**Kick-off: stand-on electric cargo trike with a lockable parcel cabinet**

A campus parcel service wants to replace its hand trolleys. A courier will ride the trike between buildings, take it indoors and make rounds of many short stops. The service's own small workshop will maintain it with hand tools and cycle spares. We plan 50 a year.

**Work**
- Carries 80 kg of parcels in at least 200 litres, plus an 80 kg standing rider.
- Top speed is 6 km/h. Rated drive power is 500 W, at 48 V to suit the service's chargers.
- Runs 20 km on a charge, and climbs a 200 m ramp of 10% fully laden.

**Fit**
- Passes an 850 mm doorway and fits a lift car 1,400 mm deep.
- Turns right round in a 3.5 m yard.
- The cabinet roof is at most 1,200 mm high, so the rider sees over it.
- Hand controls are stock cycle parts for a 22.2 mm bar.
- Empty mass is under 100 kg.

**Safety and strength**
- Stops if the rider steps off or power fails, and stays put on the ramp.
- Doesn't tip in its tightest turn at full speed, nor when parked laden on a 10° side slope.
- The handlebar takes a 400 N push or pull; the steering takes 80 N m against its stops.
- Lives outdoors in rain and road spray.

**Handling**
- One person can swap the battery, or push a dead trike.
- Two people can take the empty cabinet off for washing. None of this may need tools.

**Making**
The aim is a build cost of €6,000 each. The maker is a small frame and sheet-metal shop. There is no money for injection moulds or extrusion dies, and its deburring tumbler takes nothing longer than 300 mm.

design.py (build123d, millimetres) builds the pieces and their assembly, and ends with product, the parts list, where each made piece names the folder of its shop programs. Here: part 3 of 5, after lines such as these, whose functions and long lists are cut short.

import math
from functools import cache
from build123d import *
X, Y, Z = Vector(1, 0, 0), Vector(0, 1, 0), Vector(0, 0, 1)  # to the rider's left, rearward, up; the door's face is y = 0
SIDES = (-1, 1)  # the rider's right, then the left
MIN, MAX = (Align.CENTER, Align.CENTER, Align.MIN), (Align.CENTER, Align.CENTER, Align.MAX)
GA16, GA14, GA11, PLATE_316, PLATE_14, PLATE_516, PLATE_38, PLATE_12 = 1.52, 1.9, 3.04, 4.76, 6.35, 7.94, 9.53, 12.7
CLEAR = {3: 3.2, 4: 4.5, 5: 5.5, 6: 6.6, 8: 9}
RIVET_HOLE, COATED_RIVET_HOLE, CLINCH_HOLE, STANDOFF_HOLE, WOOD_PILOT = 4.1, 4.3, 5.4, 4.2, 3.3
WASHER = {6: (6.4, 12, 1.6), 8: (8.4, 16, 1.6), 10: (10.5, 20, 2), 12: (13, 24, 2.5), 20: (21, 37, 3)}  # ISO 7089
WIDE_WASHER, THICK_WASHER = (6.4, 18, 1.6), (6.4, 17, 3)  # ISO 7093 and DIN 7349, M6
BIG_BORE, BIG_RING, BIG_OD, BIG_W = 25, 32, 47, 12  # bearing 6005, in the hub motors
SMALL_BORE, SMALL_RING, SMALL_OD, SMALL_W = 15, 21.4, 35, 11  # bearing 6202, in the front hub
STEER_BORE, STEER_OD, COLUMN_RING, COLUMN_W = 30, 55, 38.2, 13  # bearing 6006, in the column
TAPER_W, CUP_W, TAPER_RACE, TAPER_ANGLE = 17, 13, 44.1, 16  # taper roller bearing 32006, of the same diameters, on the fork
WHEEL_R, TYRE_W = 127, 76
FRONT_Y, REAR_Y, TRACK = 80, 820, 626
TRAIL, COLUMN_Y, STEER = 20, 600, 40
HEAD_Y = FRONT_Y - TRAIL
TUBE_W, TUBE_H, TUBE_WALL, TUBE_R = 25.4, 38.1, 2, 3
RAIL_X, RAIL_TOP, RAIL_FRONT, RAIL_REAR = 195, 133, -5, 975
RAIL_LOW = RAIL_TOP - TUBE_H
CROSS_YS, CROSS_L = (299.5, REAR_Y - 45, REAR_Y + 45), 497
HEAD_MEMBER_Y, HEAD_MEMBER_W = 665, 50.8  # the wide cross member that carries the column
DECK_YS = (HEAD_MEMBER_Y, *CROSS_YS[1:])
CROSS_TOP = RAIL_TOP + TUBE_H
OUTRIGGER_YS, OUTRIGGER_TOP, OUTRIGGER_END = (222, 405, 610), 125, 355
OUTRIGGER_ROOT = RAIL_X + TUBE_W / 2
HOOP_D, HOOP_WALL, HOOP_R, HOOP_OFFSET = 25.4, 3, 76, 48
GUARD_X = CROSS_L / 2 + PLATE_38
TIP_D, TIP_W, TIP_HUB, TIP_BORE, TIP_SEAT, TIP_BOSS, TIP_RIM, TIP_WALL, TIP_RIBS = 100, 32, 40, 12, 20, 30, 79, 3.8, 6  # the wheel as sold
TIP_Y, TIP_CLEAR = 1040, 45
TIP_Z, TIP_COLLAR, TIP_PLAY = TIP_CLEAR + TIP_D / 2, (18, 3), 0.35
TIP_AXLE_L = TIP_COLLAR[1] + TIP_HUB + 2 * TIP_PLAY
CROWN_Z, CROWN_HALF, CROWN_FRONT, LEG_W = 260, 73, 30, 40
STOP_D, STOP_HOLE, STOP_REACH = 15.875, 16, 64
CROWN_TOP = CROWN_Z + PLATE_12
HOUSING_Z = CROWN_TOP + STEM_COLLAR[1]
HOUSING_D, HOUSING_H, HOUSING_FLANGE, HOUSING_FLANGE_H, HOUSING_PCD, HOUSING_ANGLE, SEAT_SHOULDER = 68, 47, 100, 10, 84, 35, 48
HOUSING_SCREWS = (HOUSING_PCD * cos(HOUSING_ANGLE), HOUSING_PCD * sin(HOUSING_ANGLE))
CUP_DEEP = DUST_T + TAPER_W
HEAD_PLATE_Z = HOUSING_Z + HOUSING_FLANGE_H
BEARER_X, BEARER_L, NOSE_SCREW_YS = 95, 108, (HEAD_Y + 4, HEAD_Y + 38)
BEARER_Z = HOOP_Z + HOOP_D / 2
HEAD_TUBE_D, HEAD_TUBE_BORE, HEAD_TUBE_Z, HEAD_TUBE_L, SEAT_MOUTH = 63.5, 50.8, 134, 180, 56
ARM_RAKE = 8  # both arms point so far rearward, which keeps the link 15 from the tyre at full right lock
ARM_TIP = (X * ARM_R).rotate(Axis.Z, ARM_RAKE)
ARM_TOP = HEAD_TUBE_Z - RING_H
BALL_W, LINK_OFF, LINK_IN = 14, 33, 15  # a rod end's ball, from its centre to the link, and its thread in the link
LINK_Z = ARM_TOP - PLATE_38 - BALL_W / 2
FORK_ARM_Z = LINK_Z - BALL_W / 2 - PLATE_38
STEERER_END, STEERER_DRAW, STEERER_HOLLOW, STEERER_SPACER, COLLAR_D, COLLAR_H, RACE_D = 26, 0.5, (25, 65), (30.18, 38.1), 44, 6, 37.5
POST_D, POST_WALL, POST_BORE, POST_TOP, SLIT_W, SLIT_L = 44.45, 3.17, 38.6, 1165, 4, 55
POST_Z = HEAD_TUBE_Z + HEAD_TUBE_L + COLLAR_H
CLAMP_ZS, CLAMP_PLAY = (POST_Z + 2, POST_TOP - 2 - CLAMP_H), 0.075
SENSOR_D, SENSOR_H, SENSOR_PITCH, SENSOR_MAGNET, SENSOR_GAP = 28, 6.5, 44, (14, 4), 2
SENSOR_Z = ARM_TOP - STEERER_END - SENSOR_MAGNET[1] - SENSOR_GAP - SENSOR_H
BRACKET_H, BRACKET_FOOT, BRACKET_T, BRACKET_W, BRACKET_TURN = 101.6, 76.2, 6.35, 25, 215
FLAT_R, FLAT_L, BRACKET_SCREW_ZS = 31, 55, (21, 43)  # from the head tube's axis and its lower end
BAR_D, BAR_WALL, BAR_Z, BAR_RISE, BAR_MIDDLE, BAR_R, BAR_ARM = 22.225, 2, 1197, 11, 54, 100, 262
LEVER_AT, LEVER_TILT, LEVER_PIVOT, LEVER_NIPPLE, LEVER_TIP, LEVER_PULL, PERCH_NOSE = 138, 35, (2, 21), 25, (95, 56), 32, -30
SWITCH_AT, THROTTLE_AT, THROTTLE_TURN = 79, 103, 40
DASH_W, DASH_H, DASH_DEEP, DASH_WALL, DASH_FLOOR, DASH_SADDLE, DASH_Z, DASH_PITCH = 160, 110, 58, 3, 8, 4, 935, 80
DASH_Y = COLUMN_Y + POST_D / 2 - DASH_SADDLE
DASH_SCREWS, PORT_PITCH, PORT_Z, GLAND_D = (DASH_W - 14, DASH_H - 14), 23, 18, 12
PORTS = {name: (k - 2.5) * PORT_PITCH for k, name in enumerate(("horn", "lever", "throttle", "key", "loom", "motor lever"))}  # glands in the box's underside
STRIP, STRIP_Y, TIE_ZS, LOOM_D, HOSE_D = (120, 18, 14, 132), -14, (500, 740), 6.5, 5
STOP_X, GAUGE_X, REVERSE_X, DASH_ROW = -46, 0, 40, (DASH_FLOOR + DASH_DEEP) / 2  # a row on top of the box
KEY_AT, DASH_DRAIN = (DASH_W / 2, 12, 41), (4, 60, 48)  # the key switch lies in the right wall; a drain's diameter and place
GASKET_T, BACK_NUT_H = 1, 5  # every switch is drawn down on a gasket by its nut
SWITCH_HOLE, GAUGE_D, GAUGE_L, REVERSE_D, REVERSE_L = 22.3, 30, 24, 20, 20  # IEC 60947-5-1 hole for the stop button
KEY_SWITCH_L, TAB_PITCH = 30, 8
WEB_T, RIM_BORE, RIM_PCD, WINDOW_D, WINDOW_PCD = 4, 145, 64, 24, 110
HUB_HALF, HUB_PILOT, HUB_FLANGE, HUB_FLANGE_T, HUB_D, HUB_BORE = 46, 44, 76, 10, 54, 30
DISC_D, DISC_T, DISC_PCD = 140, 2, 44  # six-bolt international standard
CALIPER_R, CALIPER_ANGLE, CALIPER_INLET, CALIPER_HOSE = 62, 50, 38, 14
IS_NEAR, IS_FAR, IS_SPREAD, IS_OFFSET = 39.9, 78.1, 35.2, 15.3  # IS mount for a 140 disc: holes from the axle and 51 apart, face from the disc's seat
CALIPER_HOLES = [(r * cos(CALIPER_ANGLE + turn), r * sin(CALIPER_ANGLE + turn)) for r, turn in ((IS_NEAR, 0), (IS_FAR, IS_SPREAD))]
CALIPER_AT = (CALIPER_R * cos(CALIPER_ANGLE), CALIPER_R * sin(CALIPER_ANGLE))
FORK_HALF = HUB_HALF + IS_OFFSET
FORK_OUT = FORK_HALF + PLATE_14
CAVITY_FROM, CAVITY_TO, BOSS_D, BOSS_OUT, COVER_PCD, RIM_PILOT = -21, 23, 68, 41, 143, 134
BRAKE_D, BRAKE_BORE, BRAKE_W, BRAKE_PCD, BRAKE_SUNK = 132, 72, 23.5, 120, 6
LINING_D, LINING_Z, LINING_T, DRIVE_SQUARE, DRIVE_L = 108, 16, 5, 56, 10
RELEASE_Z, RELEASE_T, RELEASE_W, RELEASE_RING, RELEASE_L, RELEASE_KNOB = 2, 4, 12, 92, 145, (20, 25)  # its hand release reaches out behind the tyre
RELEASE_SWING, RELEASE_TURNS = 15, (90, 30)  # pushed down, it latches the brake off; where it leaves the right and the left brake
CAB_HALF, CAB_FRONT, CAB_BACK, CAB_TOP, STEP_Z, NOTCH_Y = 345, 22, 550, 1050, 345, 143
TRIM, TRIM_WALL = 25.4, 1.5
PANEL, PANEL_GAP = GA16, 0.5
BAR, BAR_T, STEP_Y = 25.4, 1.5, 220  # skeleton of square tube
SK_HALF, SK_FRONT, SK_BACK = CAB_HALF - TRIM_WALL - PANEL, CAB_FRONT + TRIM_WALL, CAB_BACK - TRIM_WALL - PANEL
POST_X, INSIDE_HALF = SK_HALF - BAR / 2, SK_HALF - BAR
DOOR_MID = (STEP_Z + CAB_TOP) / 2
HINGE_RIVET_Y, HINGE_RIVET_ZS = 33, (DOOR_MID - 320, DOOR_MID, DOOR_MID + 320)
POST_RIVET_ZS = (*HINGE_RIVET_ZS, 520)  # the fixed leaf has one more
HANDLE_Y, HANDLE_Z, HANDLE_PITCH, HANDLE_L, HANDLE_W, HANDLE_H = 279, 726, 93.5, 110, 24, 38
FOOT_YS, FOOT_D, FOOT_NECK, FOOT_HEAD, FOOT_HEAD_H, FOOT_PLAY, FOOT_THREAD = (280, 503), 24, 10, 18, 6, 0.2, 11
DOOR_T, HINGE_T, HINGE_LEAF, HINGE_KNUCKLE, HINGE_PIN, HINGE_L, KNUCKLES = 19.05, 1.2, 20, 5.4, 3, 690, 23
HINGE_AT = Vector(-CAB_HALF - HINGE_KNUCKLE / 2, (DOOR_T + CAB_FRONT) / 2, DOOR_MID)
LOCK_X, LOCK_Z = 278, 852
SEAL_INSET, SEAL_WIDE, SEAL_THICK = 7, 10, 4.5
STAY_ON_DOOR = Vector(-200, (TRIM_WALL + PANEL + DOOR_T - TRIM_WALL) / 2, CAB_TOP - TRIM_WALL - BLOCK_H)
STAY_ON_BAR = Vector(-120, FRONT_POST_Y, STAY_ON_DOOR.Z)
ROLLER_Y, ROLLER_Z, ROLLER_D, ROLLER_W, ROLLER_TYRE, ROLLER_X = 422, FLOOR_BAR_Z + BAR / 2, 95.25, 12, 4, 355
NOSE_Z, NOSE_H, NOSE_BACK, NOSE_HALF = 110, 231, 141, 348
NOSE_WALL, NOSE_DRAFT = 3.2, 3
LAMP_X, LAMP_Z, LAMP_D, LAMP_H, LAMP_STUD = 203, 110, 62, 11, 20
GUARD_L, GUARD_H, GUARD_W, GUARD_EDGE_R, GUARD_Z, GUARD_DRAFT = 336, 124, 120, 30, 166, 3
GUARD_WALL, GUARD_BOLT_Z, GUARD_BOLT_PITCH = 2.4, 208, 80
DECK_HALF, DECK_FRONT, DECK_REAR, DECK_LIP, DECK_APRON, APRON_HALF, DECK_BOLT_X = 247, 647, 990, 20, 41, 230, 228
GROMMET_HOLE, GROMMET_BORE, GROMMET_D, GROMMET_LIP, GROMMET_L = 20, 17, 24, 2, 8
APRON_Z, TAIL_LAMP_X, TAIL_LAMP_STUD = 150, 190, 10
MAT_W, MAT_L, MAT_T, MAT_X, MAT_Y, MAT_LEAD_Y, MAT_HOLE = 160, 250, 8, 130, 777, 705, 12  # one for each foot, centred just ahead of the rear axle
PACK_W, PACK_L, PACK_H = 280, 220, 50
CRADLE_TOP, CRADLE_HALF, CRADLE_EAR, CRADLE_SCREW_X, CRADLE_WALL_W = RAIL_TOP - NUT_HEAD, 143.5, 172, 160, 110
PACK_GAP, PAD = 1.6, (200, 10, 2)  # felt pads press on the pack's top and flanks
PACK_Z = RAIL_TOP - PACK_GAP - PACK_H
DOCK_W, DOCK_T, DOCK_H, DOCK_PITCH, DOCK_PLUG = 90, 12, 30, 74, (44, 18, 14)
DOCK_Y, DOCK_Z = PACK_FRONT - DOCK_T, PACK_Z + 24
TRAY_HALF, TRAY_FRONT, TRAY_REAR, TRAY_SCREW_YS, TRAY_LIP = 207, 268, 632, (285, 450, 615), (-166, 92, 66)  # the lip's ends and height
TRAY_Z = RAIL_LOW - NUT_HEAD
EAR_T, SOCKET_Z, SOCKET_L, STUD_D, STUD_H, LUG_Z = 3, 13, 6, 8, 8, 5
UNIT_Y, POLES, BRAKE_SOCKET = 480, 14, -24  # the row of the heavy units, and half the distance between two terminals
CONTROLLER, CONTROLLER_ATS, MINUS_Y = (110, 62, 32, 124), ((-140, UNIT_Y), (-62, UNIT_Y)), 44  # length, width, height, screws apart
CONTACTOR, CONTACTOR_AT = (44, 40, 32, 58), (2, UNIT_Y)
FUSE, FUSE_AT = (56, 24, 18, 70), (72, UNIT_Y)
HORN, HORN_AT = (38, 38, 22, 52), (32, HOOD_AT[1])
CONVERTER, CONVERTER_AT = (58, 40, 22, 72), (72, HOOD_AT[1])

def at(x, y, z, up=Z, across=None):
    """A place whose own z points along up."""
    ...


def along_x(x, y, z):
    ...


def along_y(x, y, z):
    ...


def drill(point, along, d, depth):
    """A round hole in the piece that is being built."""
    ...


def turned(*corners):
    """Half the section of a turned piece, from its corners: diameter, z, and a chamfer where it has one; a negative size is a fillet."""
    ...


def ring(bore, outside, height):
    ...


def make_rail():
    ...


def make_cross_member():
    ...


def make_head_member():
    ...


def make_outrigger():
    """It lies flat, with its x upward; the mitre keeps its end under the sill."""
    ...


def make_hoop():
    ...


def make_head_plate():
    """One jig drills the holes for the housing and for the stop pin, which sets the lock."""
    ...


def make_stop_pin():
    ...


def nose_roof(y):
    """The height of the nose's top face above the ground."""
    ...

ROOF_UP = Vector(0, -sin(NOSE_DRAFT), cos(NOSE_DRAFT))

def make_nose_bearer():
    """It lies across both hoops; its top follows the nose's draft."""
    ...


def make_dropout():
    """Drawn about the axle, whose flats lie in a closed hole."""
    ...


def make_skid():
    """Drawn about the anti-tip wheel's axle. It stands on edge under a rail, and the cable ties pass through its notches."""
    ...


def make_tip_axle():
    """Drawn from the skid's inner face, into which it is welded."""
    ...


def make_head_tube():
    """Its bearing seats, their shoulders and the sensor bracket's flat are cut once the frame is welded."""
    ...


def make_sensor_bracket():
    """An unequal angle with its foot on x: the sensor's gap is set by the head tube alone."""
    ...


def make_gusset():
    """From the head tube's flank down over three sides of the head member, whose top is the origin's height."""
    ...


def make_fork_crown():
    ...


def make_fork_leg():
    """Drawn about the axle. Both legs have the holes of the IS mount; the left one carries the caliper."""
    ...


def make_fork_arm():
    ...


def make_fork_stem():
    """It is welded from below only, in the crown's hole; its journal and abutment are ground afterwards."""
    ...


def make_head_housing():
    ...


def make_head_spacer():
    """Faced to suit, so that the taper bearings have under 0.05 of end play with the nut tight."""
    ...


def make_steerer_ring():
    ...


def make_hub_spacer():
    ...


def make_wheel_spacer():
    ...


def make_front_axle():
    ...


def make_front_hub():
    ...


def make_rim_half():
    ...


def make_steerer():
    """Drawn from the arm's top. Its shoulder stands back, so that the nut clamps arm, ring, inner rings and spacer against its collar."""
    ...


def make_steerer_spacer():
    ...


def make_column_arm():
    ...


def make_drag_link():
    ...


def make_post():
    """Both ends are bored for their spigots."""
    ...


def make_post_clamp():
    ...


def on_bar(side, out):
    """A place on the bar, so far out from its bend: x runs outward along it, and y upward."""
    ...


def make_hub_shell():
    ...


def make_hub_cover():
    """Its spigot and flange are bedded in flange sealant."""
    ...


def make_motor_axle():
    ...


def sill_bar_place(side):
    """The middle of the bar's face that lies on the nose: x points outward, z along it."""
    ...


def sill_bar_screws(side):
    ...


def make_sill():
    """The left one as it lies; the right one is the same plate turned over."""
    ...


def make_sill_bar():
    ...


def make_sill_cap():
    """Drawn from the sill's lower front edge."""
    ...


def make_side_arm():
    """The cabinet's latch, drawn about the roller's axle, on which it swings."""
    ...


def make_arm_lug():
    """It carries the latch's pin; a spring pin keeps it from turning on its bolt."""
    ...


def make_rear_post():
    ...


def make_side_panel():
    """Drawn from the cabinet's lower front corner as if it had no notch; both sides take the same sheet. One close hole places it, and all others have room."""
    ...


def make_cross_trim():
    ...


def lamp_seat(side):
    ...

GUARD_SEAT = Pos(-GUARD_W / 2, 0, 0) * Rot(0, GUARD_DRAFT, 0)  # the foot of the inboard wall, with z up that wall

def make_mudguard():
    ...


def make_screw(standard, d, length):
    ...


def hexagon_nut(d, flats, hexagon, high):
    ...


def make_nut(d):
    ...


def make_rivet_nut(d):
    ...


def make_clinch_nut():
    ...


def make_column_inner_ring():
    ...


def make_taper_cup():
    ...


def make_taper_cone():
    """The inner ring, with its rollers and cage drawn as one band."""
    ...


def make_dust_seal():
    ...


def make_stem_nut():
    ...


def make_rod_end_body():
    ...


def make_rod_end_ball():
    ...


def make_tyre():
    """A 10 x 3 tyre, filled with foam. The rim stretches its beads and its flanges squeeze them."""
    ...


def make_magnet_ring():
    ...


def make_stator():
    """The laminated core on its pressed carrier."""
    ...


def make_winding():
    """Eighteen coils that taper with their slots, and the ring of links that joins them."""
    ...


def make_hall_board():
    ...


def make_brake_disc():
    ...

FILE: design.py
def make_caliper():
    """For the left fork leg, as the IS mount has it. Drawn about the wheel's centre, with x rearward and y upward."""
    (x, y), top = CALIPER_AT, CALIPER_AT[1] + CALIPER_INLET
    with BuildPart() as caliper:
        with BuildSketch(Plane.XY.offset(FORK_HALF)) as ear:
            Polygon((18, 23), (45, 28), (72, 50), (91, top - 8), (91, top + 7), (76, top + 7), (44, 76), (14, 86), (-3, 86), (-3, 70), align=None)
            fillet(ear.vertices(), 4)
        extrude(amount=-6)
        with BuildSketch(Plane.XY.offset(FORK_HALF)):
            with PolarLocations(CALIPER_R + 6, 1, CALIPER_ANGLE):
                RectangleRounded(32, 38, 6)
        extrude(amount=-IS_OFFSET - 11)
        with Locations((x, y, FORK_HALF)):
            Cylinder(11, 12, align=MIN)
        with Locations((x + CALIPER_INLET, top, FORK_HALF)):  # the hose's inlet
            Box(12, 10, CALIPER_HOSE + 5, align=MIN)
        drill((x + CALIPER_INLET, top + 5, FORK_HALF + CALIPER_HOSE), -Y, 5.4, 8)
        drill((0, 0, HUB_HALF - 0.3), Z, DISC_D + 3, DISC_T + 0.6)
        for hole in CALIPER_HOLES:
            drill((*hole, FORK_HALF), -Z, 6, 6)
    return caliper.part


def make_spring_brake():
    """Drawn released, from the dropout's face, with a screw on x. It has a slot for the release lever of either hand."""
    with BuildPart() as brake:
        revolve(turned((BRAKE_BORE, 0), (BRAKE_D, 0, 0.5), (BRAKE_D, BRAKE_W, 0.5), (BRAKE_BORE, BRAKE_W), (BRAKE_BORE, LINING_Z + LINING_T + 0.1),
                       (LINING_D + 1, LINING_Z + LINING_T + 0.1), (LINING_D + 1, LINING_Z - 0.1), (BRAKE_BORE, LINING_Z - 0.1)), Axis.Z)
        with BuildSketch(Plane.XY.offset(RELEASE_Z - 0.1)):
            Circle(RELEASE_RING / 2 + 0.1)
            for s, turn in zip(SIDES, RELEASE_TURNS):
                with PolarLocations(BRAKE_D / 2, 3, turn, -s * RELEASE_SWING, endpoint=True):
                    Rectangle(BRAKE_D / 2, RELEASE_W)
        extrude(amount=RELEASE_T + 0.2, mode=Mode.SUBTRACT)
        with Locations((0, 0, BRAKE_W)), PolarLocations(BRAKE_PCD / 2, 3):
            CounterBoreHole(CLEAR[5] / 2, 4.75, BRAKE_SUNK)
    return brake.part


def make_release_lever():
    """Its ring has ball ramps that lift the armature, with a detent at each end; these and its switch are inside the brake."""
    knob, long = RELEASE_KNOB
    with BuildPart() as lever:
        with BuildSketch():
            Circle(RELEASE_RING / 2)
            SlotCenterPoint((RELEASE_L / 2, 0), (RELEASE_L, 0), RELEASE_W)
            Circle(BRAKE_BORE / 2, mode=Mode.SUBTRACT)
        extrude(amount=RELEASE_T)
        with Locations((RELEASE_L, 0, 0)):
            Cylinder(knob / 2, long, align=MAX)
        fillet(lever.edges().sort_by(Axis.Z)[0], 4)
    return lever.part


def make_brake_lining():
    with BuildPart() as lining:
        with BuildSketch():
            Circle(LINING_D / 2)
            RectangleRounded(DRIVE_SQUARE + 0.15, DRIVE_SQUARE + 0.15, 6, mode=Mode.SUBTRACT)
        extrude(amount=LINING_T)
    return lining.part


def make_tip_centre():
    inside = TIP_RIM / 2 - TIP_WALL
    with BuildPart() as centre:
        with Locations((0, 0, TIP_HUB / 2)):
            Cylinder(TIP_RIM / 2, TIP_W)
            Cylinder(inside, TIP_W, mode=Mode.SUBTRACT)
            Cylinder(inside + 0.1, TIP_WALL)  # web
            with PolarLocations((inside + TIP_BOSS / 2) / 2, TIP_RIBS):
                Box(inside - TIP_BOSS / 2 + 2, TIP_WALL * 0.8, TIP_W * 0.75)
            Cylinder(TIP_BOSS / 2, TIP_HUB)
            Cylinder(TIP_SEAT / 2, TIP_HUB, mode=Mode.SUBTRACT)
    return centre.part


def make_tip_tread():
    with BuildPart() as tread:
        with Locations((0, 0, TIP_HUB / 2)):
            Cylinder(TIP_D / 2, TIP_W)
            fillet(tread.edges(), TIP_W * 0.16)
            Cylinder(TIP_RIM / 2, TIP_W, mode=Mode.SUBTRACT)
    return tread.part


def make_tip_bearing():
    return ring(TIP_BORE, TIP_SEAT, TIP_HUB)

# Bought parts on the handlebar; x runs along the bar


def bar_collar(width, wall):
    with BuildPart() as collar:
        with BuildSketch(Plane.YZ):
            Circle(BAR_D / 2 + wall)
            Circle(BAR_D / 2, mode=Mode.SUBTRACT)
        extrude(amount=width / 2, both=True)
    return collar.part


def make_lever_perch():
    x, y = LEVER_PIVOT
    cable = y + LEVER_NIPPLE
    with BuildPart() as perch:
        add(bar_collar(18, 4))
        with BuildSketch() as outline:
            Polygon((9, 13), (11, cable), (PERCH_NOSE, cable + 6), (PERCH_NOSE, cable - 12), (-9, 13), align=None)
            fillet(outline.vertices().filter_by_position(Axis.Y, 20, 60), 3)
        extrude(amount=8, both=True)
        with Locations((x - 12, y - 7.5, 0)):
            Box(30, 40, 8.2, align=(Align.MIN, Align.MIN, Align.CENTER), mode=Mode.SUBTRACT)
        with Locations((x, y, 0)):
            Cylinder(2.5, 16)
        drill((PERCH_NOSE, cable, 0), X, 5.4, -PERCH_NOSE)
    return perch.part


def make_brake_perch():
    """It holds the hydraulic brake's piston, with the reservoir on top; the rod by which the blade draws the piston isn't drawn."""
    cylinder = LEVER_PIVOT[1] + LEVER_NIPPLE
    with BuildPart() as perch:
        add(make_lever_perch())
        with Locations(Plane((-20, cylinder, 0), z_dir=X)):
            Cylinder(3, 8, align=MIN)
        with Locations((-12, cylinder - 6, -7.5)):
            Box(30, 12, 14, align=MAX)
        fillet(perch.edges().group_by(Axis.Z)[0], 2)
    return perch.part


def make_lever_blade():
    """Drawn about its pivot."""
    x, y = LEVER_TIP
    with BuildPart() as blade:
        with BuildSketch() as outline:
            Polygon((-7, 0), (7, 0), (34, 38), (x - 13, y - 10), (x, y - 3), (x - 2, y + 3), (x - 15, y - 3), (30, 47), (8, 30), (-7, 30), align=None)
            fillet(outline.vertices().filter_by_position(Axis.Y, 1, y - 4), 2.5)
            Circle(7)
            with Locations(LEVER_TIP):
                Circle(6)
            Circle(2.55, mode=Mode.SUBTRACT)
        extrude(amount=4, both=True)
    return blade.part


def make_horn_bracket():
    with BuildPart() as bracket:
        add(bar_collar(10, 1.5))
        with Locations((0, BAR_D / 2 + 0.5, 0)):
            Box(10, 11.5, 14, align=(Align.CENTER, Align.MIN, Align.CENTER))
        with Locations((-2, BAR_D / 2 + 12, 0)):
            Box(34, 3, 14, align=(Align.CENTER, Align.MAX, Align.CENTER))
    return bracket.part


def make_horn_switch():
    with BuildPart() as switch:
        Cylinder(14, 24, align=MIN)
        fillet(switch.edges().sort_by(Axis.Z)[-1], 8)
        Cylinder(3.5, 28, align=MIN)
    return switch.part


def make_throttle_body():
    with BuildPart() as body:
        add(bar_collar(14, 9))
        with Locations((7 + 4, 0, 0)):
            add(bar_collar(8, 2))
    return body.part


def make_throttle_paddle():
    with BuildPart() as paddle:
        with BuildSketch(Plane.YZ.offset(7.1)):
            Circle(BAR_D / 2 + 7)
            SlotCenterPoint((0, 22), (0, 38), 10)
            Circle(BAR_D / 2 + 2.1, mode=Mode.SUBTRACT)
        extrude(amount=7.8)
    return paddle.part


# Bought panel switches and lamps; the panel's face is z = 0


EMERGENCY_STOP_D = 22  # threaded body in the hole
EMERGENCY_STOP_COLLAR = 29.5  # collar diameter
EMERGENCY_STOP_COLLAR_H = 11  # collar height
EMERGENCY_STOP_HEAD = 40  # mushroom head diameter
EMERGENCY_STOP_HEAD_H = 19  # head height
EMERGENCY_STOP_RISE = 39  # head's top above the panel, without a key
EMERGENCY_STOP_TRAVEL = 5  # travel to the latch
EMERGENCY_STOP_KEY_D = 0  # lock barrel in the head, 0 for twist release
EMERGENCY_STOP_PANEL = 2  # panel thickness that it is drawn for
EMERGENCY_STOP_MAX_PANEL = 5  # thickest panel
EMERGENCY_STOP_NUT = 29  # fixing ring diameter
EMERGENCY_STOP_NUT_H = 6  # fixing ring height
EMERGENCY_STOP_DEEP = 47  # depth behind the panel's front, without solder tabs
EMERGENCY_STOP_BLOCK_W = 10  # width of one contact block
EMERGENCY_STOP_BLOCK_L = 38  # length of the contact blocks
EMERGENCY_STOP_BLOCKS = 2  # contact blocks side by side
EMERGENCY_STOP_SCREW = 5.5  # head of a terminal screw, turned from behind (0: solder tabs)
EMERGENCY_STOP_TERM_W = 0  # solder tab's width (0: screw terminals)
EMERGENCY_STOP_TERM_T = 0  # solder tab's thickness
EMERGENCY_STOP_TERM_L = 0  # solder tab's length


def make_emergency_stop_body():
    with BuildPart() as body:
        Cylinder(EMERGENCY_STOP_COLLAR / 2, EMERGENCY_STOP_COLLAR_H, align=(Align.CENTER, Align.CENTER, Align.MIN))
        fillet(body.edges().group_by(Axis.Z)[-1], 1.2)
        Cylinder(EMERGENCY_STOP_D / 2, EMERGENCY_STOP_MAX_PANEL + EMERGENCY_STOP_NUT_H + 2, rotation=(180, 0, 0), align=(Align.CENTER, Align.CENTER, Align.MIN))
        with Locations((0, 0, EMERGENCY_STOP_COLLAR_H)):
            Cylinder(0.41 * EMERGENCY_STOP_D + 0.15, 2 * EMERGENCY_STOP_TRAVEL + 2, mode=Mode.SUBTRACT)  # the head's stem slides here
    return body.part


def make_emergency_stop_head():
    with BuildPart() as head:
        with Locations((0, 0, EMERGENCY_STOP_RISE - EMERGENCY_STOP_HEAD_H / 2)):
            Cylinder(EMERGENCY_STOP_HEAD / 2, EMERGENCY_STOP_HEAD_H)
        fillet(head.edges().group_by(Axis.Z)[-1], 0.5 * EMERGENCY_STOP_HEAD_H)
        fillet(head.edges().group_by(Axis.Z)[0], 1.5)
        with Locations((0, 0, EMERGENCY_STOP_COLLAR_H - 0.8)):
            Cylinder(0.41 * EMERGENCY_STOP_D, EMERGENCY_STOP_RISE - EMERGENCY_STOP_COLLAR_H - 2, align=(Align.CENTER, Align.CENTER, Align.MIN))
        if EMERGENCY_STOP_KEY_D:
            with Locations((0, 0, EMERGENCY_STOP_RISE - 1)):
                Cylinder(EMERGENCY_STOP_KEY_D / 2, 5, align=(Align.CENTER, Align.CENTER, Align.MIN))
            with Locations((0, 0, EMERGENCY_STOP_RISE + 4)):
                Box(2, 0.55 * EMERGENCY_STOP_KEY_D, 6, mode=Mode.SUBTRACT)  # keyway
        else:
            with BuildSketch(Plane.XY.offset(EMERGENCY_STOP_RISE)):  # arrows that show the way to turn
                for a in (0, 120, 240):
                    SlotArc(CenterArc((0, 0), 0.19 * EMERGENCY_STOP_HEAD, a, 60), 0.035 * EMERGENCY_STOP_HEAD)
                    with Locations(Location((0.19 * EMERGENCY_STOP_HEAD * math.cos(math.radians(a)), 0.19 * EMERGENCY_STOP_HEAD * math.sin(math.radians(a)), 0), (0, 0, a + 30))):
                        RegularPolygon(0.07 * EMERGENCY_STOP_HEAD, 3)
            extrude(amount=-0.7, mode=Mode.SUBTRACT)
    return head.part


def make_emergency_stop_nut():
    with BuildPart() as nut:
        with Locations((0, 0, -EMERGENCY_STOP_PANEL - EMERGENCY_STOP_NUT_H / 2)):
            Cylinder(EMERGENCY_STOP_NUT / 2, EMERGENCY_STOP_NUT_H)
            with PolarLocations(EMERGENCY_STOP_NUT / 2, 12):
                Cylinder(0.05 * EMERGENCY_STOP_NUT, EMERGENCY_STOP_NUT_H, mode=Mode.SUBTRACT)
            Cylinder(EMERGENCY_STOP_D / 2, EMERGENCY_STOP_NUT_H, mode=Mode.SUBTRACT)
    return nut.part


def make_emergency_stop_contacts():
    top = -EMERGENCY_STOP_MAX_PANEL - EMERGENCY_STOP_NUT_H - 2
    with BuildPart() as contacts:
        with Locations((0, 0, top - 3)):
            Box(EMERGENCY_STOP_COLLAR, EMERGENCY_STOP_COLLAR, 6)  # coupling on the body's end
        fillet(contacts.edges().filter_by(Axis.Z), 2)
        with Locations((0, 0, (top - 6 - EMERGENCY_STOP_DEEP) / 2)):
            with GridLocations(EMERGENCY_STOP_BLOCK_W, 0, EMERGENCY_STOP_BLOCKS, 1):
                Box(EMERGENCY_STOP_BLOCK_W - 0.3, EMERGENCY_STOP_BLOCK_L, EMERGENCY_STOP_DEEP + top - 6)
        if EMERGENCY_STOP_SCREW:
            with GridLocations(EMERGENCY_STOP_BLOCK_W, EMERGENCY_STOP_BLOCK_L, EMERGENCY_STOP_BLOCKS, 2):
                with Locations((0, 0, 8 - EMERGENCY_STOP_DEEP)):
                    Box(4.5, 12, 4.5, mode=Mode.SUBTRACT)  # the wire goes in at the block's end
            with GridLocations(EMERGENCY_STOP_BLOCK_W, EMERGENCY_STOP_BLOCK_L - 10, EMERGENCY_STOP_BLOCKS, 2):
                with Locations((0, 0, -EMERGENCY_STOP_DEEP)):
                    Cylinder(EMERGENCY_STOP_SCREW / 2 + 0.5, 6, mode=Mode.SUBTRACT)
                with Locations((0, 0, 2.2 - EMERGENCY_STOP_DEEP)):
                    Cylinder(EMERGENCY_STOP_SCREW / 2, 2.4)  # terminal screw, sunk
                with Locations((0, 0, 1 - EMERGENCY_STOP_DEEP)):
                    Box(EMERGENCY_STOP_SCREW, 1, 1.6, mode=Mode.SUBTRACT)
        else:
            with Locations((0, 0, -EMERGENCY_STOP_DEEP - EMERGENCY_STOP_TERM_L / 2)):
                with GridLocations(EMERGENCY_STOP_BLOCK_W, EMERGENCY_STOP_BLOCK_L - 1.6 * EMERGENCY_STOP_TERM_W, EMERGENCY_STOP_BLOCKS, 2):
                    Box(EMERGENCY_STOP_TERM_W, EMERGENCY_STOP_TERM_T, EMERGENCY_STOP_TERM_L)
    return contacts.part


def make_bar_plug():
    bore = BAR_D - 2 * BAR_WALL + 0.8
    with BuildPart() as plug:
        revolve(turned((0, 2), (BAR_D, 2, 1), (BAR_D, 0), (bore, 0), (bore, -14, 1), (bore - 4, -14), (bore - 4, 0), (0, 0)), Axis.Z)
    return plug.part


def gasket(bore, outside):
    """As its nut squeezes it, under a switch's bezel."""
    with BuildPart() as seal:
        with Locations((0, 0, -GASKET_T)):
            add(ring(bore, outside, GASKET_T))
    return seal.part


def back_nut(d):
    with BuildPart() as nut:
        add(ring(d, d + 7, BACK_NUT_H))
        with PolarLocations(d / 2 + 3.5, 12):
            Cylinder(1.2, BACK_NUT_H, align=MIN, mode=Mode.SUBTRACT)
    return nut.part


def make_gauge():
    with BuildPart() as gauge:
        revolve(turned((0, 2), (28, 2), (28, 3), (GAUGE_D + 5, 3, 1), (GAUGE_D + 5, 0), (GAUGE_D, 0), (GAUGE_D, -GAUGE_L, 1), (0, -GAUGE_L)), Axis.Z)
    return gauge.part


def make_reverse_switch():
    """A rocker under a rubber cap."""
    with BuildPart() as switch:
        revolve(turned((0, 8), (REVERSE_D - 2, 8, 3), (REVERSE_D - 2, 2), (REVERSE_D + 5, 2, 1), (REVERSE_D + 5, 0), (REVERSE_D, 0), (REVERSE_D, -REVERSE_L, 1), (0, -REVERSE_L)), Axis.Z)
    return switch.part


def make_lamp_body():
    with BuildPart() as body:
        revolve(turned((8, 2), (LAMP_D - 5, 2), (LAMP_D - 5, LAMP_H), (LAMP_D, LAMP_H, 0.8), (LAMP_D, 0), (LAMP_STUD, 0), (LAMP_STUD, -14, 1), (8, -14)), Axis.Z)
    return body.part


def make_lamp_reflector():
    """Seven cups, with an LED in each."""
    with BuildPart() as reflector:
        with Locations((0, 0, 2)):
            Cylinder(LAMP_D / 2 - 2.5, LAMP_H - 4, align=MIN)
        with Locations((0, 0, 3.5)), Locations((0, 0), *PolarLocations(18.5, 6, 30)):
            Cone(3, 8.8, LAMP_H - 5.5, align=MIN, mode=Mode.SUBTRACT)
            Cylinder(2, 2, align=MIN)
    return reflector.part


def make_lamp_lens():
    with BuildPart() as lens:
        with Locations((0, 0, LAMP_H - 2)):
            Cylinder(LAMP_D / 2 - 2.5, 2.5, align=MIN)
        fillet(lens.edges().sort_by(Axis.Z)[-1], 0.5)
    return lens.part


def make_tail_lamp():
    with BuildPart() as lamp:
        revolve(turned((0, 10), (28, 10, 3), (28, 0), (TAIL_LAMP_STUD, 0), (TAIL_LAMP_STUD, -14, 1), (0, -14)), Axis.Z)
    return lamp.part


# Bought fittings of the cabinet


def make_hinge_leaf(side):
    """A leaf of the long hinge, about its pin: side 1 is the cabinet's and holds the pin, side -1 is the door's."""
    r, step = HINGE_KNUCKLE / 2, HINGE_L / KNUCKLES
    own = [(0, 0, (k - KNUCKLES // 2) * step) for k in range(side < 0, KNUCKLES, 2)]
    rivet = (HINGE_RIVET_Y if side > 0 else DOOR_T / 2) - HINGE_AT.Y
    with BuildPart() as leaf:
        with Locations((r - HINGE_T / 2, side * (HINGE_LEAF + r + 0.3) / 2, 0)):
            Box(HINGE_T, HINGE_LEAF - r - 0.3, HINGE_L)
        with BuildSketch(*[Plane.XY.offset(z) for *_, z in own]):
            Circle(r)
            with Locations((r - HINGE_T / 2, side * r)):
                Rectangle(HINGE_T, 2 * r - 0.4)
            Circle(HINGE_PIN / 2 + 0.05 * (side < 0), mode=Mode.SUBTRACT)
        extrude(amount=step / 2 - 0.1, both=True)
        if side > 0:
            Cylinder(HINGE_PIN / 2, HINGE_L - 0.2)
        for z in POST_RIVET_ZS if side > 0 else HINGE_RIVET_ZS:
            drill((0, rivet, z - DOOR_MID), X, RIVET_HOLE, r)
    return leaf.part


CAM_LOCK_D = 19  # barrel's thread
CAM_LOCK_FLAT = 16  # barrel across its two flats
CAM_LOCK_L = 20  # barrel length under the head
CAM_LOCK_HEAD = 23  # head diameter
CAM_LOCK_HEADH = 2.5  # head height
CAM_LOCK_PLUG = 13  # plug diameter
CAM_LOCK_AF = 22  # nut across flats
CAM_LOCK_NUT = 3  # nut thickness
CAM_LOCK_DOOR = 2  # door thickness that the nut is drawn for
CAM_LOCK_CAM = 30  # cam length from the plug's axis
CAM_LOCK_CAMW = 16  # cam width
CAM_LOCK_CAMT = 2  # cam thickness
CAM_LOCK_OFFSET = 4  # cam's tip stands back from its root by; turned over, it stands forward
CAM_LOCK_SCREW = 8  # cam screw's head, across flats
CAM_LOCK_KEYW = 7.5  # key blade width
CAM_LOCK_KEYL = 16  # key blade length in the plug


def make_cam_lock_barrel():
    with BuildPart() as barrel:
        Cylinder(CAM_LOCK_D / 2, CAM_LOCK_L, align=(Align.CENTER, Align.CENTER, Align.MAX))
        Box(CAM_LOCK_D, CAM_LOCK_FLAT, 2 * CAM_LOCK_L, mode=Mode.INTERSECT)
        Cylinder(CAM_LOCK_HEAD / 2, CAM_LOCK_HEADH, align=(Align.CENTER, Align.CENTER, Align.MIN))
        chamfer(barrel.edges().group_by(Axis.Z)[-1], 0.4 * CAM_LOCK_HEADH)
        Cylinder(CAM_LOCK_PLUG / 2 + 0.05, 3 * CAM_LOCK_L, mode=Mode.SUBTRACT)
    return barrel.part


def make_cam_lock_plug():
    root = -CAM_LOCK_L - 0.2  # the cam's near side
    with BuildPart() as plug:
        with Locations((0, 0, CAM_LOCK_HEADH)):
            Cylinder(CAM_LOCK_PLUG / 2, CAM_LOCK_HEADH + CAM_LOCK_L + 0.2, align=(Align.CENTER, Align.CENTER, Align.MAX))
            Box(2.3, CAM_LOCK_KEYW + 0.3, 2 * CAM_LOCK_KEYL + 1, mode=Mode.SUBTRACT)  # keyway
        with BuildSketch(Plane.XY.offset(root - CAM_LOCK_CAMT)):
            Circle(CAM_LOCK_CAMW / 2)
            Rectangle(CAM_LOCK_CAMW / 2 + 4, CAM_LOCK_CAMW, align=(Align.MIN, Align.CENTER))
        extrude(amount=CAM_LOCK_CAMT)
        with Locations((CAM_LOCK_CAMW / 2 + 2, 0, root)):  # the step of an offset cam
            Box(CAM_LOCK_CAMT, CAM_LOCK_CAMW, CAM_LOCK_OFFSET + CAM_LOCK_CAMT, align=(Align.MIN, Align.CENTER, Align.MAX))
        with Locations((CAM_LOCK_CAMW / 2 + 2, 0, root - CAM_LOCK_OFFSET)):
            Box(CAM_LOCK_CAM - CAM_LOCK_CAMW / 2 - 2, CAM_LOCK_CAMW, CAM_LOCK_CAMT, align=(Align.MIN, Align.CENTER, Align.MAX))
        fillet(plug.edges().filter_by(Axis.Z).group_by(Axis.X)[-1], 3)
        with BuildSketch(Plane.XY.offset(root - 5.5)):
            RegularPolygon(CAM_LOCK_SCREW / 2, 6, major_radius=False)
        extrude(amount=5.5 - CAM_LOCK_CAMT)  # the cam's screw
        with BuildSketch(Plane.YZ.offset(CAM_LOCK_CAM)), Locations((0, root - CAM_LOCK_OFFSET)):
            for s in SIDES:  # ramps that draw the door onto its seal
                Polygon(*[(s * (CAM_LOCK_CAMW / 2 - back), -down) for back, down in ((5, 0), (0, 0), (0, 1.7))[::-s]], align=None)
        extrude(amount=CAM_LOCK_CAMW / 2 + 2 + CAM_LOCK_CAMT - CAM_LOCK_CAM, mode=Mode.SUBTRACT)
    return plug.part


def make_key_switch_body():
    with BuildPart() as body:
        add(make_cam_lock_barrel())
        with Locations((0, 0, -CAM_LOCK_L)):
            Cylinder(CAM_LOCK_FLAT / 2 - 0.5, KEY_SWITCH_L - CAM_LOCK_L, align=MAX)  # the contacts' housing, in which its leads are potted
    return body.part


def make_key_switch_barrel():
    """With its key in it."""
    with BuildPart() as barrel:
        with Locations((0, 0, CAM_LOCK_HEADH)):
            Cylinder(CAM_LOCK_PLUG / 2, CAM_LOCK_HEADH + CAM_LOCK_L, align=MAX)
            Box(2, CAM_LOCK_KEYW, 6, align=MIN)
        with BuildSketch(Plane.YZ), Locations((0, CAM_LOCK_HEADH + 15)):
            RectangleRounded(24, 20, 7)
            with Locations((0, 5)):
                Circle(2.5, mode=Mode.SUBTRACT)
        extrude(amount=1, both=True)
    return barrel.part


def make_cam_lock_nut():
    with BuildPart() as nut:
        with BuildSketch(Plane.XY.offset(-CAM_LOCK_DOOR - CAM_LOCK_NUT)):
            RegularPolygon(CAM_LOCK_AF / 2, 6, major_radius=False)
            Circle(CAM_LOCK_D / 2 + 0.05, mode=Mode.SUBTRACT)
        extrude(amount=CAM_LOCK_NUT)
    return nut.part


def make_handle():
    with BuildPart() as handle:
        with BuildSketch(Plane.XZ) as outline:
            Trapezoid(HANDLE_L, HANDLE_H, 84, align=(Align.CENTER, Align.MIN))
            fillet(outline.vertices().group_by(Axis.Y)[-1], 16)
            RectangleRounded(HANDLE_PITCH - 17, 2 * (HANDLE_H - 12), 9, mode=Mode.SUBTRACT)
        extrude(amount=HANDLE_W / 2, both=True)
        fillet(handle.edges().filter_by(lambda e: abs(e.center().Y) > HANDLE_W / 2 - 0.1 and e.center().Z > 0.1), 3)
        for s in SIDES:
            drill((s * HANDLE_PITCH / 2, 0, 0), Z, 6, 12)
    return handle.part


def make_door_seal():
    """Foam strip, joined into a frame."""
    wide, high = 2 * (CAB_HALF - SEAL_INSET), CAB_TOP - STEP_Z - 2 * SEAL_INSET
    with BuildPart() as seal:
        with BuildSketch():
            Rectangle(wide, high)
            Rectangle(wide - 2 * SEAL_WIDE, high - 2 * SEAL_WIDE, mode=Mode.SUBTRACT)
        extrude(amount=SEAL_THICK)
    return seal.part


# Bought electrics


def make_battery():
    """Drawn from the foot of its front face."""
    wide, high, deep = DOCK_PLUG
    with BuildPart() as pack:
        with BuildSketch(Plane.XZ):
            RectangleRounded(PACK_W, PACK_H, 5, align=(Align.CENTER, Align.MIN))
        extrude(amount=-PACK_L)
        chamfer(pack.faces().sort_by(Axis.Y)[0].edges(), 1.5)
        with Locations((0, 0, DOCK_Z - PACK_Z)):
            Box(wide + 0.4, deep + 1, high + 0.4, align=(Align.CENTER, Align.MIN, Align.CENTER), mode=Mode.SUBTRACT)
        with BuildSketch(Plane.XY.offset(8)):  # a loop to pull it by, below the lock's cam
            with Locations((0, PACK_L)):
                RectangleRounded(130, 52, 12)
                RectangleRounded(110, 36, 6, mode=Mode.SUBTRACT)
        extrude(amount=12)
    return pack.part


def make_battery_pad():
    with BuildPart() as pad:
        Box(*PAD, align=MIN)
    return pad.part


def make_dock():
    """Its plug floats in the flange, and is drawn fast."""
    wide, high, deep = DOCK_PLUG
    with BuildPart() as dock:
        with BuildSketch():
            RectangleRounded(DOCK_W, DOCK_H, 4)
        extrude(amount=DOCK_T)
        with BuildSketch(Plane.XY.offset(DOCK_T)):
            Rectangle(wide, high)
        extrude(amount=deep)
        chamfer(dock.edges().group_by(Axis.Z)[-1], 1.5)
        for s in SIDES:
            drill((s * DOCK_PITCH / 2, 0, 0), Z, 4, 10)
    return dock.part


def make_mat():
    with BuildPart() as mat:
        with BuildSketch():
            RectangleRounded(MAT_W, MAT_L, 12)
        extrude(amount=MAT_T)
        chamfer(mat.edges().group_by(Axis.Z)[-1], 3)
        with Locations((0, 0, MAT_T)), GridLocations(0, 20, 1, 11):
            Box(MAT_W - 30, 6, 3, mode=Mode.SUBTRACT)
        with Locations((0, MAT_LEAD_Y - MAT_Y, 0)):  # the lead's moulded sleeve
            Cylinder(MAT_HOLE / 2 - 0.5, 6, align=MAX)
    return mat.part


def ears(pitch, hole):
    with BuildPart() as foot:
        with BuildSketch():
            SlotCenterToCenter(pitch, 12, rotation=90)
            with GridLocations(0, pitch, 1, 2):
                Circle(hole / 2, mode=Mode.SUBTRACT)
        extrude(amount=EAR_T)
    return foot.part


def cased_unit(size, sockets=(), studs=(), fins=0, hole=CLEAR[4]):
    """A case that lies along y. A socket is given by its x and its end, a stud by its place on top."""
    length, width, height, pitch = size
    with BuildPart() as unit:
        add(ears(pitch, hole))
        with BuildSketch():
            RectangleRounded(width, length, 3)
        extrude(amount=height)
        if fins:
            with Locations((0, -length / 4, height)), GridLocations(width / (fins + 1), 0, fins, 1):
                Box(3, length / 2, 10, mode=Mode.SUBTRACT)
        for x, end in sockets:
            with Locations(Plane((x, end * length / 2, SOCKET_Z), z_dir=Y * end)):
                Cylinder(5, SOCKET_L, align=MIN)
        for x, y in studs:
            with Locations((x, y, height)):
                Cylinder(STUD_D / 2, STUD_H, align=MIN)
    return unit.part


def make_controller():
    return cased_unit(CONTROLLER, [(POLES, -1), (BRAKE_SOCKET + 11, 1), (BRAKE_SOCKET, 1)], [(POLES, POLES), (POLES, MINUS_Y)], fins=8)


def make_converter():
    return cased_unit(CONVERTER, [(-POLES, 1), (POLES, 1)])


def make_contactor():
    return cased_unit(CONTACTOR, [(-POLES, -1)], [(0, -POLES), (0, POLES)])


def make_fuse_holder():
    return cased_unit(FUSE, studs=[(0, -POLES), (0, POLES)])


def make_terminal_strip():
    return cased_unit(STRIP, hole=CLEAR[3])


def make_horn():
    with BuildPart() as horn:
        add(ears(HORN[3], CLEAR[4]))
        Cylinder(HORN[0] / 2, HORN[2], align=MIN)
        drill((0, 0, HORN[2]), -Z, 10, 4)
        with Locations(Plane((-POLES, 0, SOCKET_Z), z_dir=Y)):
            Cylinder(5, HORN[0] / 2 + SOCKET_L, align=MIN)
    return horn.part


def make_terminal_boot():
    """A cap for a stud and its lugs, with a way out for a lead on each side."""
    with BuildPart() as boot:
        revolve(turned((STUD_D - 0.4, 0), (15, 0), (15, STUD_H + 2, 1.5), (0, STUD_H + 2), (0, STUD_H), (STUD_D - 0.4, STUD_H)), Axis.Z)
        with BuildSketch(Plane.YZ):
            SlotCenterToCenter(2 * LUG_Z, 6, rotation=90)
        extrude(amount=10, both=True, mode=Mode.SUBTRACT)
    return boot.part


def make_steering_sensor():
    with BuildPart() as sensor:
        add(ears(SENSOR_PITCH, CLEAR[4]))
        Cylinder(SENSOR_D / 2, SENSOR_H, align=MIN)
    return sensor.part


def make_sensor_magnet():
    d, high = SENSOR_MAGNET
    with BuildPart() as magnet:
        Cylinder(d / 2, high, align=MAX)
    return magnet.part


def make_grommet():
    """A slit nylon bush, whose barbs snap in behind the sheet."""
    bore, hole, lip = GROMMET_BORE, GROMMET_HOLE, GROMMET_LIP
    with BuildPart() as grommet:
        revolve(turned((bore, lip, -1), (GROMMET_D, lip, -1), (GROMMET_D, 0), (hole, 0), (hole, -GA11), (hole + 0.8, -GA11), (hole - 0.6, -GROMMET_L), (bore, -GROMMET_L, -0.5)), Axis.Z)
        with PolarLocations(hole / 2, 8, 22.5):
            Box(hole / 2, 1.5, GROMMET_L, align=MAX, mode=Mode.SUBTRACT)
    return grommet.part


def make_cable_tie():
    """Round the post, with the loom and the key's wires on its -x side and the brake hose on the other."""
    inside = POST_D + LOOM_D + HOSE_D + 0.8
    with BuildPart() as tie:
        with BuildSketch(), Locations(((HOSE_D - LOOM_D) / 2, 0)):
            SlotOverall(inside + 2.6, POST_D + 2.6)
            SlotOverall(inside, POST_D, mode=Mode.SUBTRACT)
        extrude(amount=4.8)
        with Locations((0, POST_D / 2, 2.4)):
            Box(8, 5.6, 7.9, align=(Align.CENTER, Align.MIN, Align.CENTER))
    return tie.part


@cache
def make_rail_tie():
    """Round a rail, with the leads on its +x side."""
    room = 8.7
    with BuildPart() as tie:
        with BuildSketch(), Locations((room / 2, 0)):
            RectangleRounded(TUBE_W + room + 2.6, TUBE_H + 2.6, 3.3)
            RectangleRounded(TUBE_W + room, TUBE_H, 2, mode=Mode.SUBTRACT)
        extrude(amount=2.4, both=True)
        with Locations((0, TUBE_H / 2, 0)):
            Box(8, 5.6, 7.9, align=(Align.CENTER, Align.MIN, Align.CENTER))
    return tie.part


@cache
def make_gland():
    with BuildPart() as gland:
        revolve(turned((7.2, -8), (GLAND_D, -8, 0.7), (GLAND_D, 5.5), (16.7, 5.5), (16.7, 17), (12, 22), (7.2, 22)), Axis.Z)
        add(hexagon_nut(GLAND_D, 15, 3.5, 3.5))
    return gland.part


def on_edge(start, end, first, second):
    """Where an angle lies on a cabinet's edge, with its legs pointing along first and second."""
    way = first.cross(second)
    return at(*(start if (Vector(end) - Vector(start)).dot(way) > 0 else end), way, first)


def on_side(side, out, y, z):
    """A place on a flank, so far out from the middle, with its z pointing outward."""
    return at(side * out, y, z, X * side, Y)


if __name__ == "__main__":
    FLIP = Rot(180, 0, 0)
    head = Pos(0, HEAD_Y, 0)
    column = Pos(0, COLUMN_Y, 0)
    sensor = column * Rot(0, 0, BRACKET_TURN)
    front = along_x(0, FRONT_Y, WHEEL_R)
    hub = front * FLIP  # with its disc on the rider's left
    motors = [at(s * TRACK / 2, REAR_Y, WHEEL_R, X * s, Y) for s in SIDES]
    rollers = [on_side(s, ROLLER_X, ROLLER_Y, ROLLER_Z) for s in SIDES]
    bar = Pos(0, COLUMN_Y, BAR_Z)
    levers = [bar * on_bar(s, LEVER_AT).location * Rot(s * (90 - LEVER_TILT), 0, 0) for s in SIDES]
    throttle = bar * on_bar(-1, THROTTLE_AT).location * Rot(120, 0, 0)
    horn_push = bar * on_bar(1, SWITCH_AT).location
    dash = along_y(0, DASH_Y, DASH_Z)
    dash_top = dash * at(0, DASH_H / 2 + GASKET_T, DASH_ROW, Y, X)
    stop, gauge, reverse = (dash_top * Pos(x, 0, 0) * Rot(0, 0, 90) for x in (STOP_X, GAUGE_X, REVERSE_X))
    key = dash * at(*KEY_AT, X, Z) * Pos(0, 0, GASKET_T)
    behind_wall = Pos(0, 0, -GASKET_T - DASH_WALL)
    nose = Pos(0, 0, NOSE_Z)
    lamps = [nose * lamp_seat(s).location for s in SIDES]
    guards = [Rot(0, 0, 90 - 90 * s) * Pos(GUARD_X, s * REAR_Y, GUARD_Z) * GUARD_SEAT.inverse() for s in SIDES]
    locks = [at(LOCK_X, TRIM_WALL, LOCK_Z, -Y, X), at(0, DECK_REAR, APRON_Z, Y, -Z)]
    feet = [(s * POST_X, y) for s in SIDES for y in FOOT_YS]
    stay_way = (STAY_ON_BAR - STAY_ON_DOOR).normalized()
    stay_pins = [at(x, y, z, -Z) for x, y, z in (STAY_ON_DOOR, STAY_ON_BAR)]
    head_bearings = [head * at(0, 0, HOUSING_Z + z, way) for z, way in ((CUP_DEEP, -Z), (HOUSING_H - CUP_DEEP, Z))]
    steering_bearings = [column * Pos(0, 0, HEAD_TUBE_Z + z) for z in (0, HEAD_TUBE_L - COLUMN_W)]
    brakes = [at(s * GUARD_X, REAR_Y, WHEEL_R, X * s, Z) * Rot(0, 0, turn) for s, turn in zip(SIDES, (0, -120))]
    tip_axles = [at(s * (RAIL_X - PLATE_14 / 2), TIP_Y, TIP_Z, X * -s, Y) for s in SIDES]
    tip_wheels = [place * Pos(0, 0, TIP_COLLAR[1] + TIP_PLAY) for place in tip_axles]
    motor_bearings = [m * Pos(0, 0, z) for m in motors for z in (CAVITY_TO, CAVITY_FROM - BIG_W)]
    hub_bearings = [hub * Pos(0, 0, z) for z in (-HUB_HALF, HUB_HALF - SMALL_W)]
    balls = [(place * Pos(ARM_TIP + Z * LINK_Z)).position for place in (head, column)]
    link_ends = [at(*p, Y * s, X) for p, s in zip(balls, SIDES)]
    ports = [dash * at(x, -DASH_H / 2, PORT_Z, -Y, X) for x in PORTS.values()]
    studs = [  # the unit, and the stud's place with the way of its leads
        *((f"Motor controller-{n}", at(x + POLES, y + along, TRAY_Z + CONTROLLER[2], Z, X)) for n, (x, y) in enumerate(CONTROLLER_ATS, 1) for along in (POLES, MINUS_Y)),
        *(("Contactor-1", at(CONTACTOR_AT[0], UNIT_Y + s * POLES, TRAY_Z + CONTACTOR[2], Z, X)) for s in SIDES),
        *(("Fuse holder-1", at(FUSE_AT[0], UNIT_Y + s * POLES, TRAY_Z + FUSE[2], Z, way)) for s, way in zip(SIDES, (X, Y)))]
    arm_under = ARM_TOP - PLATE_38
    tray_screws = [(s * RAIL_X, y) for s in SIDES for y in TRAY_SCREW_YS]
    cradle_screws = [(s * CRADLE_SCREW_X, y) for s in SIDES for y in CROSS_YS[1:]]
    deck_bolts = [(s * DECK_BOLT_X, y) for s in SIDES for y in DECK_YS]
    guard_bolts = [(s, REAR_Y + t * GUARD_BOLT_PITCH / 2) for s in SIDES for t in SIDES]
    roof_screws = [at(s * BEARER_X, y, nose_roof(y), ROOF_UP) for s in SIDES for y in NOSE_SCREW_YS]
    flank_screws = [at(*(p - sill_bar_place(s).x_dir * NOSE_WALL), -sill_bar_place(s).x_dir) for s in SIDES for p in sill_bar_screws(s)]
    handle_screws = [at(s * (SK_HALF - BAR_T), HANDLE_Y + t * HANDLE_PITCH / 2, HANDLE_Z, X * -s) for s in SIDES for t in SIDES]

    rail, cross_member, outrigger, hoop, bearer, dropout, gusset = make_rail(), make_cross_member(), make_outrigger(), make_hoop(), make_nose_bearer(), make_dropout(), make_gusset()
    fork_leg, wheel_spacer, rim_half, post_clamp, rod_end, ball = make_fork_leg(), make_wheel_spacer(), make_rim_half(), make_post_clamp(), make_rod_end_body(), make_rod_end_ball()
    shell, cover, motor_axle, magnets, stator, winding, hall = make_hub_shell(), make_hub_cover(), make_motor_axle(), make_magnet_ring(), make_stator(), make_winding(), make_hall_board()
    sill, sill_bar, sill_cap, side_arm, arm_lug, mudguard = make_sill(), make_sill_bar(), make_sill_cap(), make_side_arm(), make_arm_lug(), make_mudguard()

    rear_post, side_panel, cross_trim, handle, reflector, controller = make_rear_post(), make_side_panel(), make_cross_trim(), make_handle(), make_lamp_reflector(), make_controller()
    big_inner, big_outer, small_inner, small_outer = ring(BIG_BORE, BIG_RING, BIG_W), ring(BIG_RING + 0.2, BIG_OD, BIG_W), ring(SMALL_BORE, SMALL_RING, SMALL_W), ring(SMALL_RING + 0.2, SMALL_OD, SMALL_W)
    wide_washer, clinch_nut, boot, pad, perch, blade = ring(*WIDE_WASHER), make_clinch_nut(), make_terminal_boot(), make_battery_pad(), make_lever_perch(), make_lever_blade()
    skin_grip = TRIM_WALL + PANEL + BAR_T

    assembly = Compound(children=[
        *[along_y(s * RAIL_X, RAIL_FRONT, RAIL_TOP - TUBE_H / 2) * rail for s in SIDES],  # Rail
        *[along_x(-CROSS_L / 2, y, RAIL_TOP + TUBE_H / 2) * cross_member for y in CROSS_YS],  # Cross member
        along_x(-CROSS_L / 2, HEAD_MEMBER_Y, RAIL_TOP + TUBE_H / 2) * make_head_member(),  # Head member-1
        *[at(s * OUTRIGGER_ROOT, y, OUTRIGGER_TOP - TUBE_W / 2, X * s, Z) * outrigger for s in SIDES for y in OUTRIGGER_YS],  # Outrigger
        *[Pos(0, HEAD_Y + s * HOOP_OFFSET, RAIL_TOP) * hoop for s in SIDES],  # Hoop
        head * Pos(0, 0, HEAD_PLATE_Z) * make_head_plate(),  # Head plate-1
        head * Pos(0, STOP_REACH, CROWN_Z) * make_stop_pin(),  # Stop pin-1
        *[along_x(s * BEARER_X - PLATE_12 / 2, HEAD_Y, BEARER_Z) * bearer for s in SIDES],  # Nose bearer
        *[along_x(s * (GUARD_X - PLATE_38 / 2) - PLATE_38 / 2, REAR_Y, WHEEL_R) * dropout for s in SIDES],  # Dropout
        *[along_x(s * (HEAD_TUBE_D + PLATE_316) / 2 - PLATE_316 / 2, COLUMN_Y, CROSS_TOP) * gusset for s in SIDES],  # Gusset
        sensor * Pos(0, 0, HEAD_TUBE_Z) * make_head_tube(),  # Head tube-1
        *[at(x, y, RAIL_LOW, -Z) * make_rivet_nut(6) for x, y in tray_screws],  # Tray nut
        *[at(x, y, RAIL_TOP, -Z) * make_rivet_nut(6) for x, y in cradle_screws],  # Cradle nut
        *[along_x(s * RAIL_X - PLATE_14 / 2, TIP_Y, TIP_Z) * make_skid() for s in SIDES],  # Skid
        *[place * make_tip_axle() for place in tip_axles],  # Tip axle
        *[place * make_tip_centre() for place in tip_wheels],  # Tip wheel
        *[place * make_tip_bearing() for place in tip_wheels],  # Tip bearing
        *[place * make_tip_tread() for place in tip_wheels],  # Tip tread
        *[place * Pos(0, 0, TIP_AXLE_L) * wide_washer for place in tip_axles],  # Tip washer
        *[place * Pos(0, 0, TIP_AXLE_L + WIDE_WASHER[2]) * make_screw("ISO7380", 6, 12) for place in tip_axles],  # Tip screw

        head * Pos(0, 0, CROWN_Z) * make_fork_crown(),  # Fork crown-1
        *[front * Pos(0, 0, z) * fork_leg for z in (-FORK_OUT, FORK_HALF)],  # Fork leg
        head * Pos(0, 0, FORK_ARM_Z) * make_fork_arm(),  # Fork arm-1
        head * Pos(0, 0, CROWN_TOP) * make_fork_stem(),  # Fork stem-1
        head * Pos(0, 0, HOUSING_Z) * make_head_housing(),  # Head housing-1
        head * Pos(0, 0, HOUSING_Z + CUP_DEEP) * make_head_spacer(),  # Head spacer-1
        *[place * make_taper_cone() for place in head_bearings],  # Head bearing inner
        *[place * make_taper_cup() for place in head_bearings],  # Head bearing outer
        *[place * Pos(0, 0, TAPER_W) * make_dust_seal() for place in head_bearings],  # Dust seal
        head * Pos(0, 0, HOUSING_Z + HOUSING_H) * make_stem_nut(),  # Stem nut-1
        *[head * Pos(0, 0, HEAD_PLATE_Z + PLATE_14) * p * make_screw("ISO4762", 8, 16) for p in GridLocations(*HOUSING_SCREWS, 2, 2)],  # Housing screw
        front * make_front_axle(),  # Front axle-1
        hub * make_front_hub(),  # Front hub-1
        *[hub * turn * rim_half for turn in (FLIP, Pos())],  # Rim half
        front * make_tyre(),  # Front tyre-1
        *[hub * Pos(0, 0, WEB_T) * p * make_screw("ISO4762", 6, 16) for p in PolarLocations(RIM_PCD / 2, 6)],  # Rim screw
        *[place * small_inner for place in hub_bearings],  # Hub bearing inner
        *[place * small_outer for place in hub_bearings],  # Hub bearing outer
        front * Pos(0, 0, SMALL_W - HUB_HALF) * make_hub_spacer(),  # Hub spacer-1
        *[front * Pos(0, 0, z) * wheel_spacer for z in (-FORK_HALF, HUB_HALF)],  # Wheel spacer
        *[on_side(s, FORK_OUT, FRONT_Y, WHEEL_R) * ring(*WASHER[12]) for s in SIDES],  # Front axle washer
        *[on_side(s, FORK_OUT + WASHER[12][2], FRONT_Y, WHEEL_R) * make_nut(12) for s in SIDES],  # Front axle nut
        hub * Pos(0, 0, -HUB_HALF - DISC_T) * make_brake_disc(),  # Brake disc-1
        *[hub * Pos(0, 0, -HUB_HALF - DISC_T) * p * FLIP * make_screw("ISO7380", 5, 10) for p in PolarLocations(DISC_PCD / 2, 6)],  # Disc screw
        front * make_caliper(),  # Caliper-1
        *[front * Pos(*hole, FORK_OUT) * make_screw("ISO4762", 6, 12) for hole in CALIPER_HOLES],  # Caliper screw

        column * Pos(0, 0, ARM_TOP) * Rot(0, 0, ARM_RAKE) * make_steerer(),  # Steerer-1
        *[place * make_column_inner_ring() for place in steering_bearings],  # Steering bearing inner
        *[place * ring(COLUMN_RING + 0.2, STEER_OD, COLUMN_W) for place in steering_bearings],  # Steering bearing outer
        column * Pos(0, 0, HEAD_TUBE_Z + COLUMN_W) * make_steerer_spacer(),  # Steerer spacer-1
        column * Pos(0, 0, ARM_TOP) * make_steerer_ring(),  # Steerer ring-1
        column * Pos(0, 0, arm_under) * Rot(0, 0, ARM_RAKE) * make_column_arm(),  # Column arm-1
        column * Pos(0, 0, arm_under) * FLIP * ring(*WASHER[20]),  # Steerer washer-1
        column * Pos(0, 0, arm_under - WASHER[20][2]) * FLIP * make_nut(20),  # Steerer nut-1
        column * Pos(0, 0, ARM_TOP - STEERER_END) * make_sensor_magnet(),  # Sensor magnet-1
        sensor * along_y(FLAT_R + BRACKET_T, 0, SENSOR_Z - BRACKET_T) * make_sensor_bracket(),  # Sensor bracket-1
        *[sensor * along_x(FLAT_R + BRACKET_T, 0, HEAD_TUBE_Z + z) * make_screw("ISO7380", 5, 12) for z in BRACKET_SCREW_ZS],  # Bracket screw
        sensor * at(0, 0, SENSOR_Z, Z, Y) * make_steering_sensor(),  # Steering sensor-1
        *[sensor * Pos(s * SENSOR_PITCH / 2, 0, SENSOR_Z + EAR_T) * make_screw("ISO7380", 4, 8) for s in SIDES],  # Sensor screw
        along_y(*(balls[0] + Y * LINK_OFF)) * make_drag_link(),  # Drag link-1
        *[place * rod_end for place in link_ends],  # Rod end
        *[place * ball for place in link_ends],  # Rod end ball
        *[at(*(p - Y * s * LINK_OFF), Y * s, X) * make_nut(10) for p, s in zip(balls, SIDES)],  # Jam nut
        *[at(*(p - Z * s * BALL_W / 2), Z * -s) * ring(*WASHER[10]) for p, s in zip(balls, SIDES)],  # Link washer
        *[at(*(p - Z * s * (BALL_W / 2 + WASHER[10][2])), Z * -s) * make_screw("ISO4017", 10, 25) for p, s in zip(balls, SIDES)],  # Link bolt
        column * Pos(0, 0, POST_Z) * make_post(),  # Post-1
        *[column * Pos(0, 0, z) * post_clamp for z in CLAMP_ZS],  # Post clamp
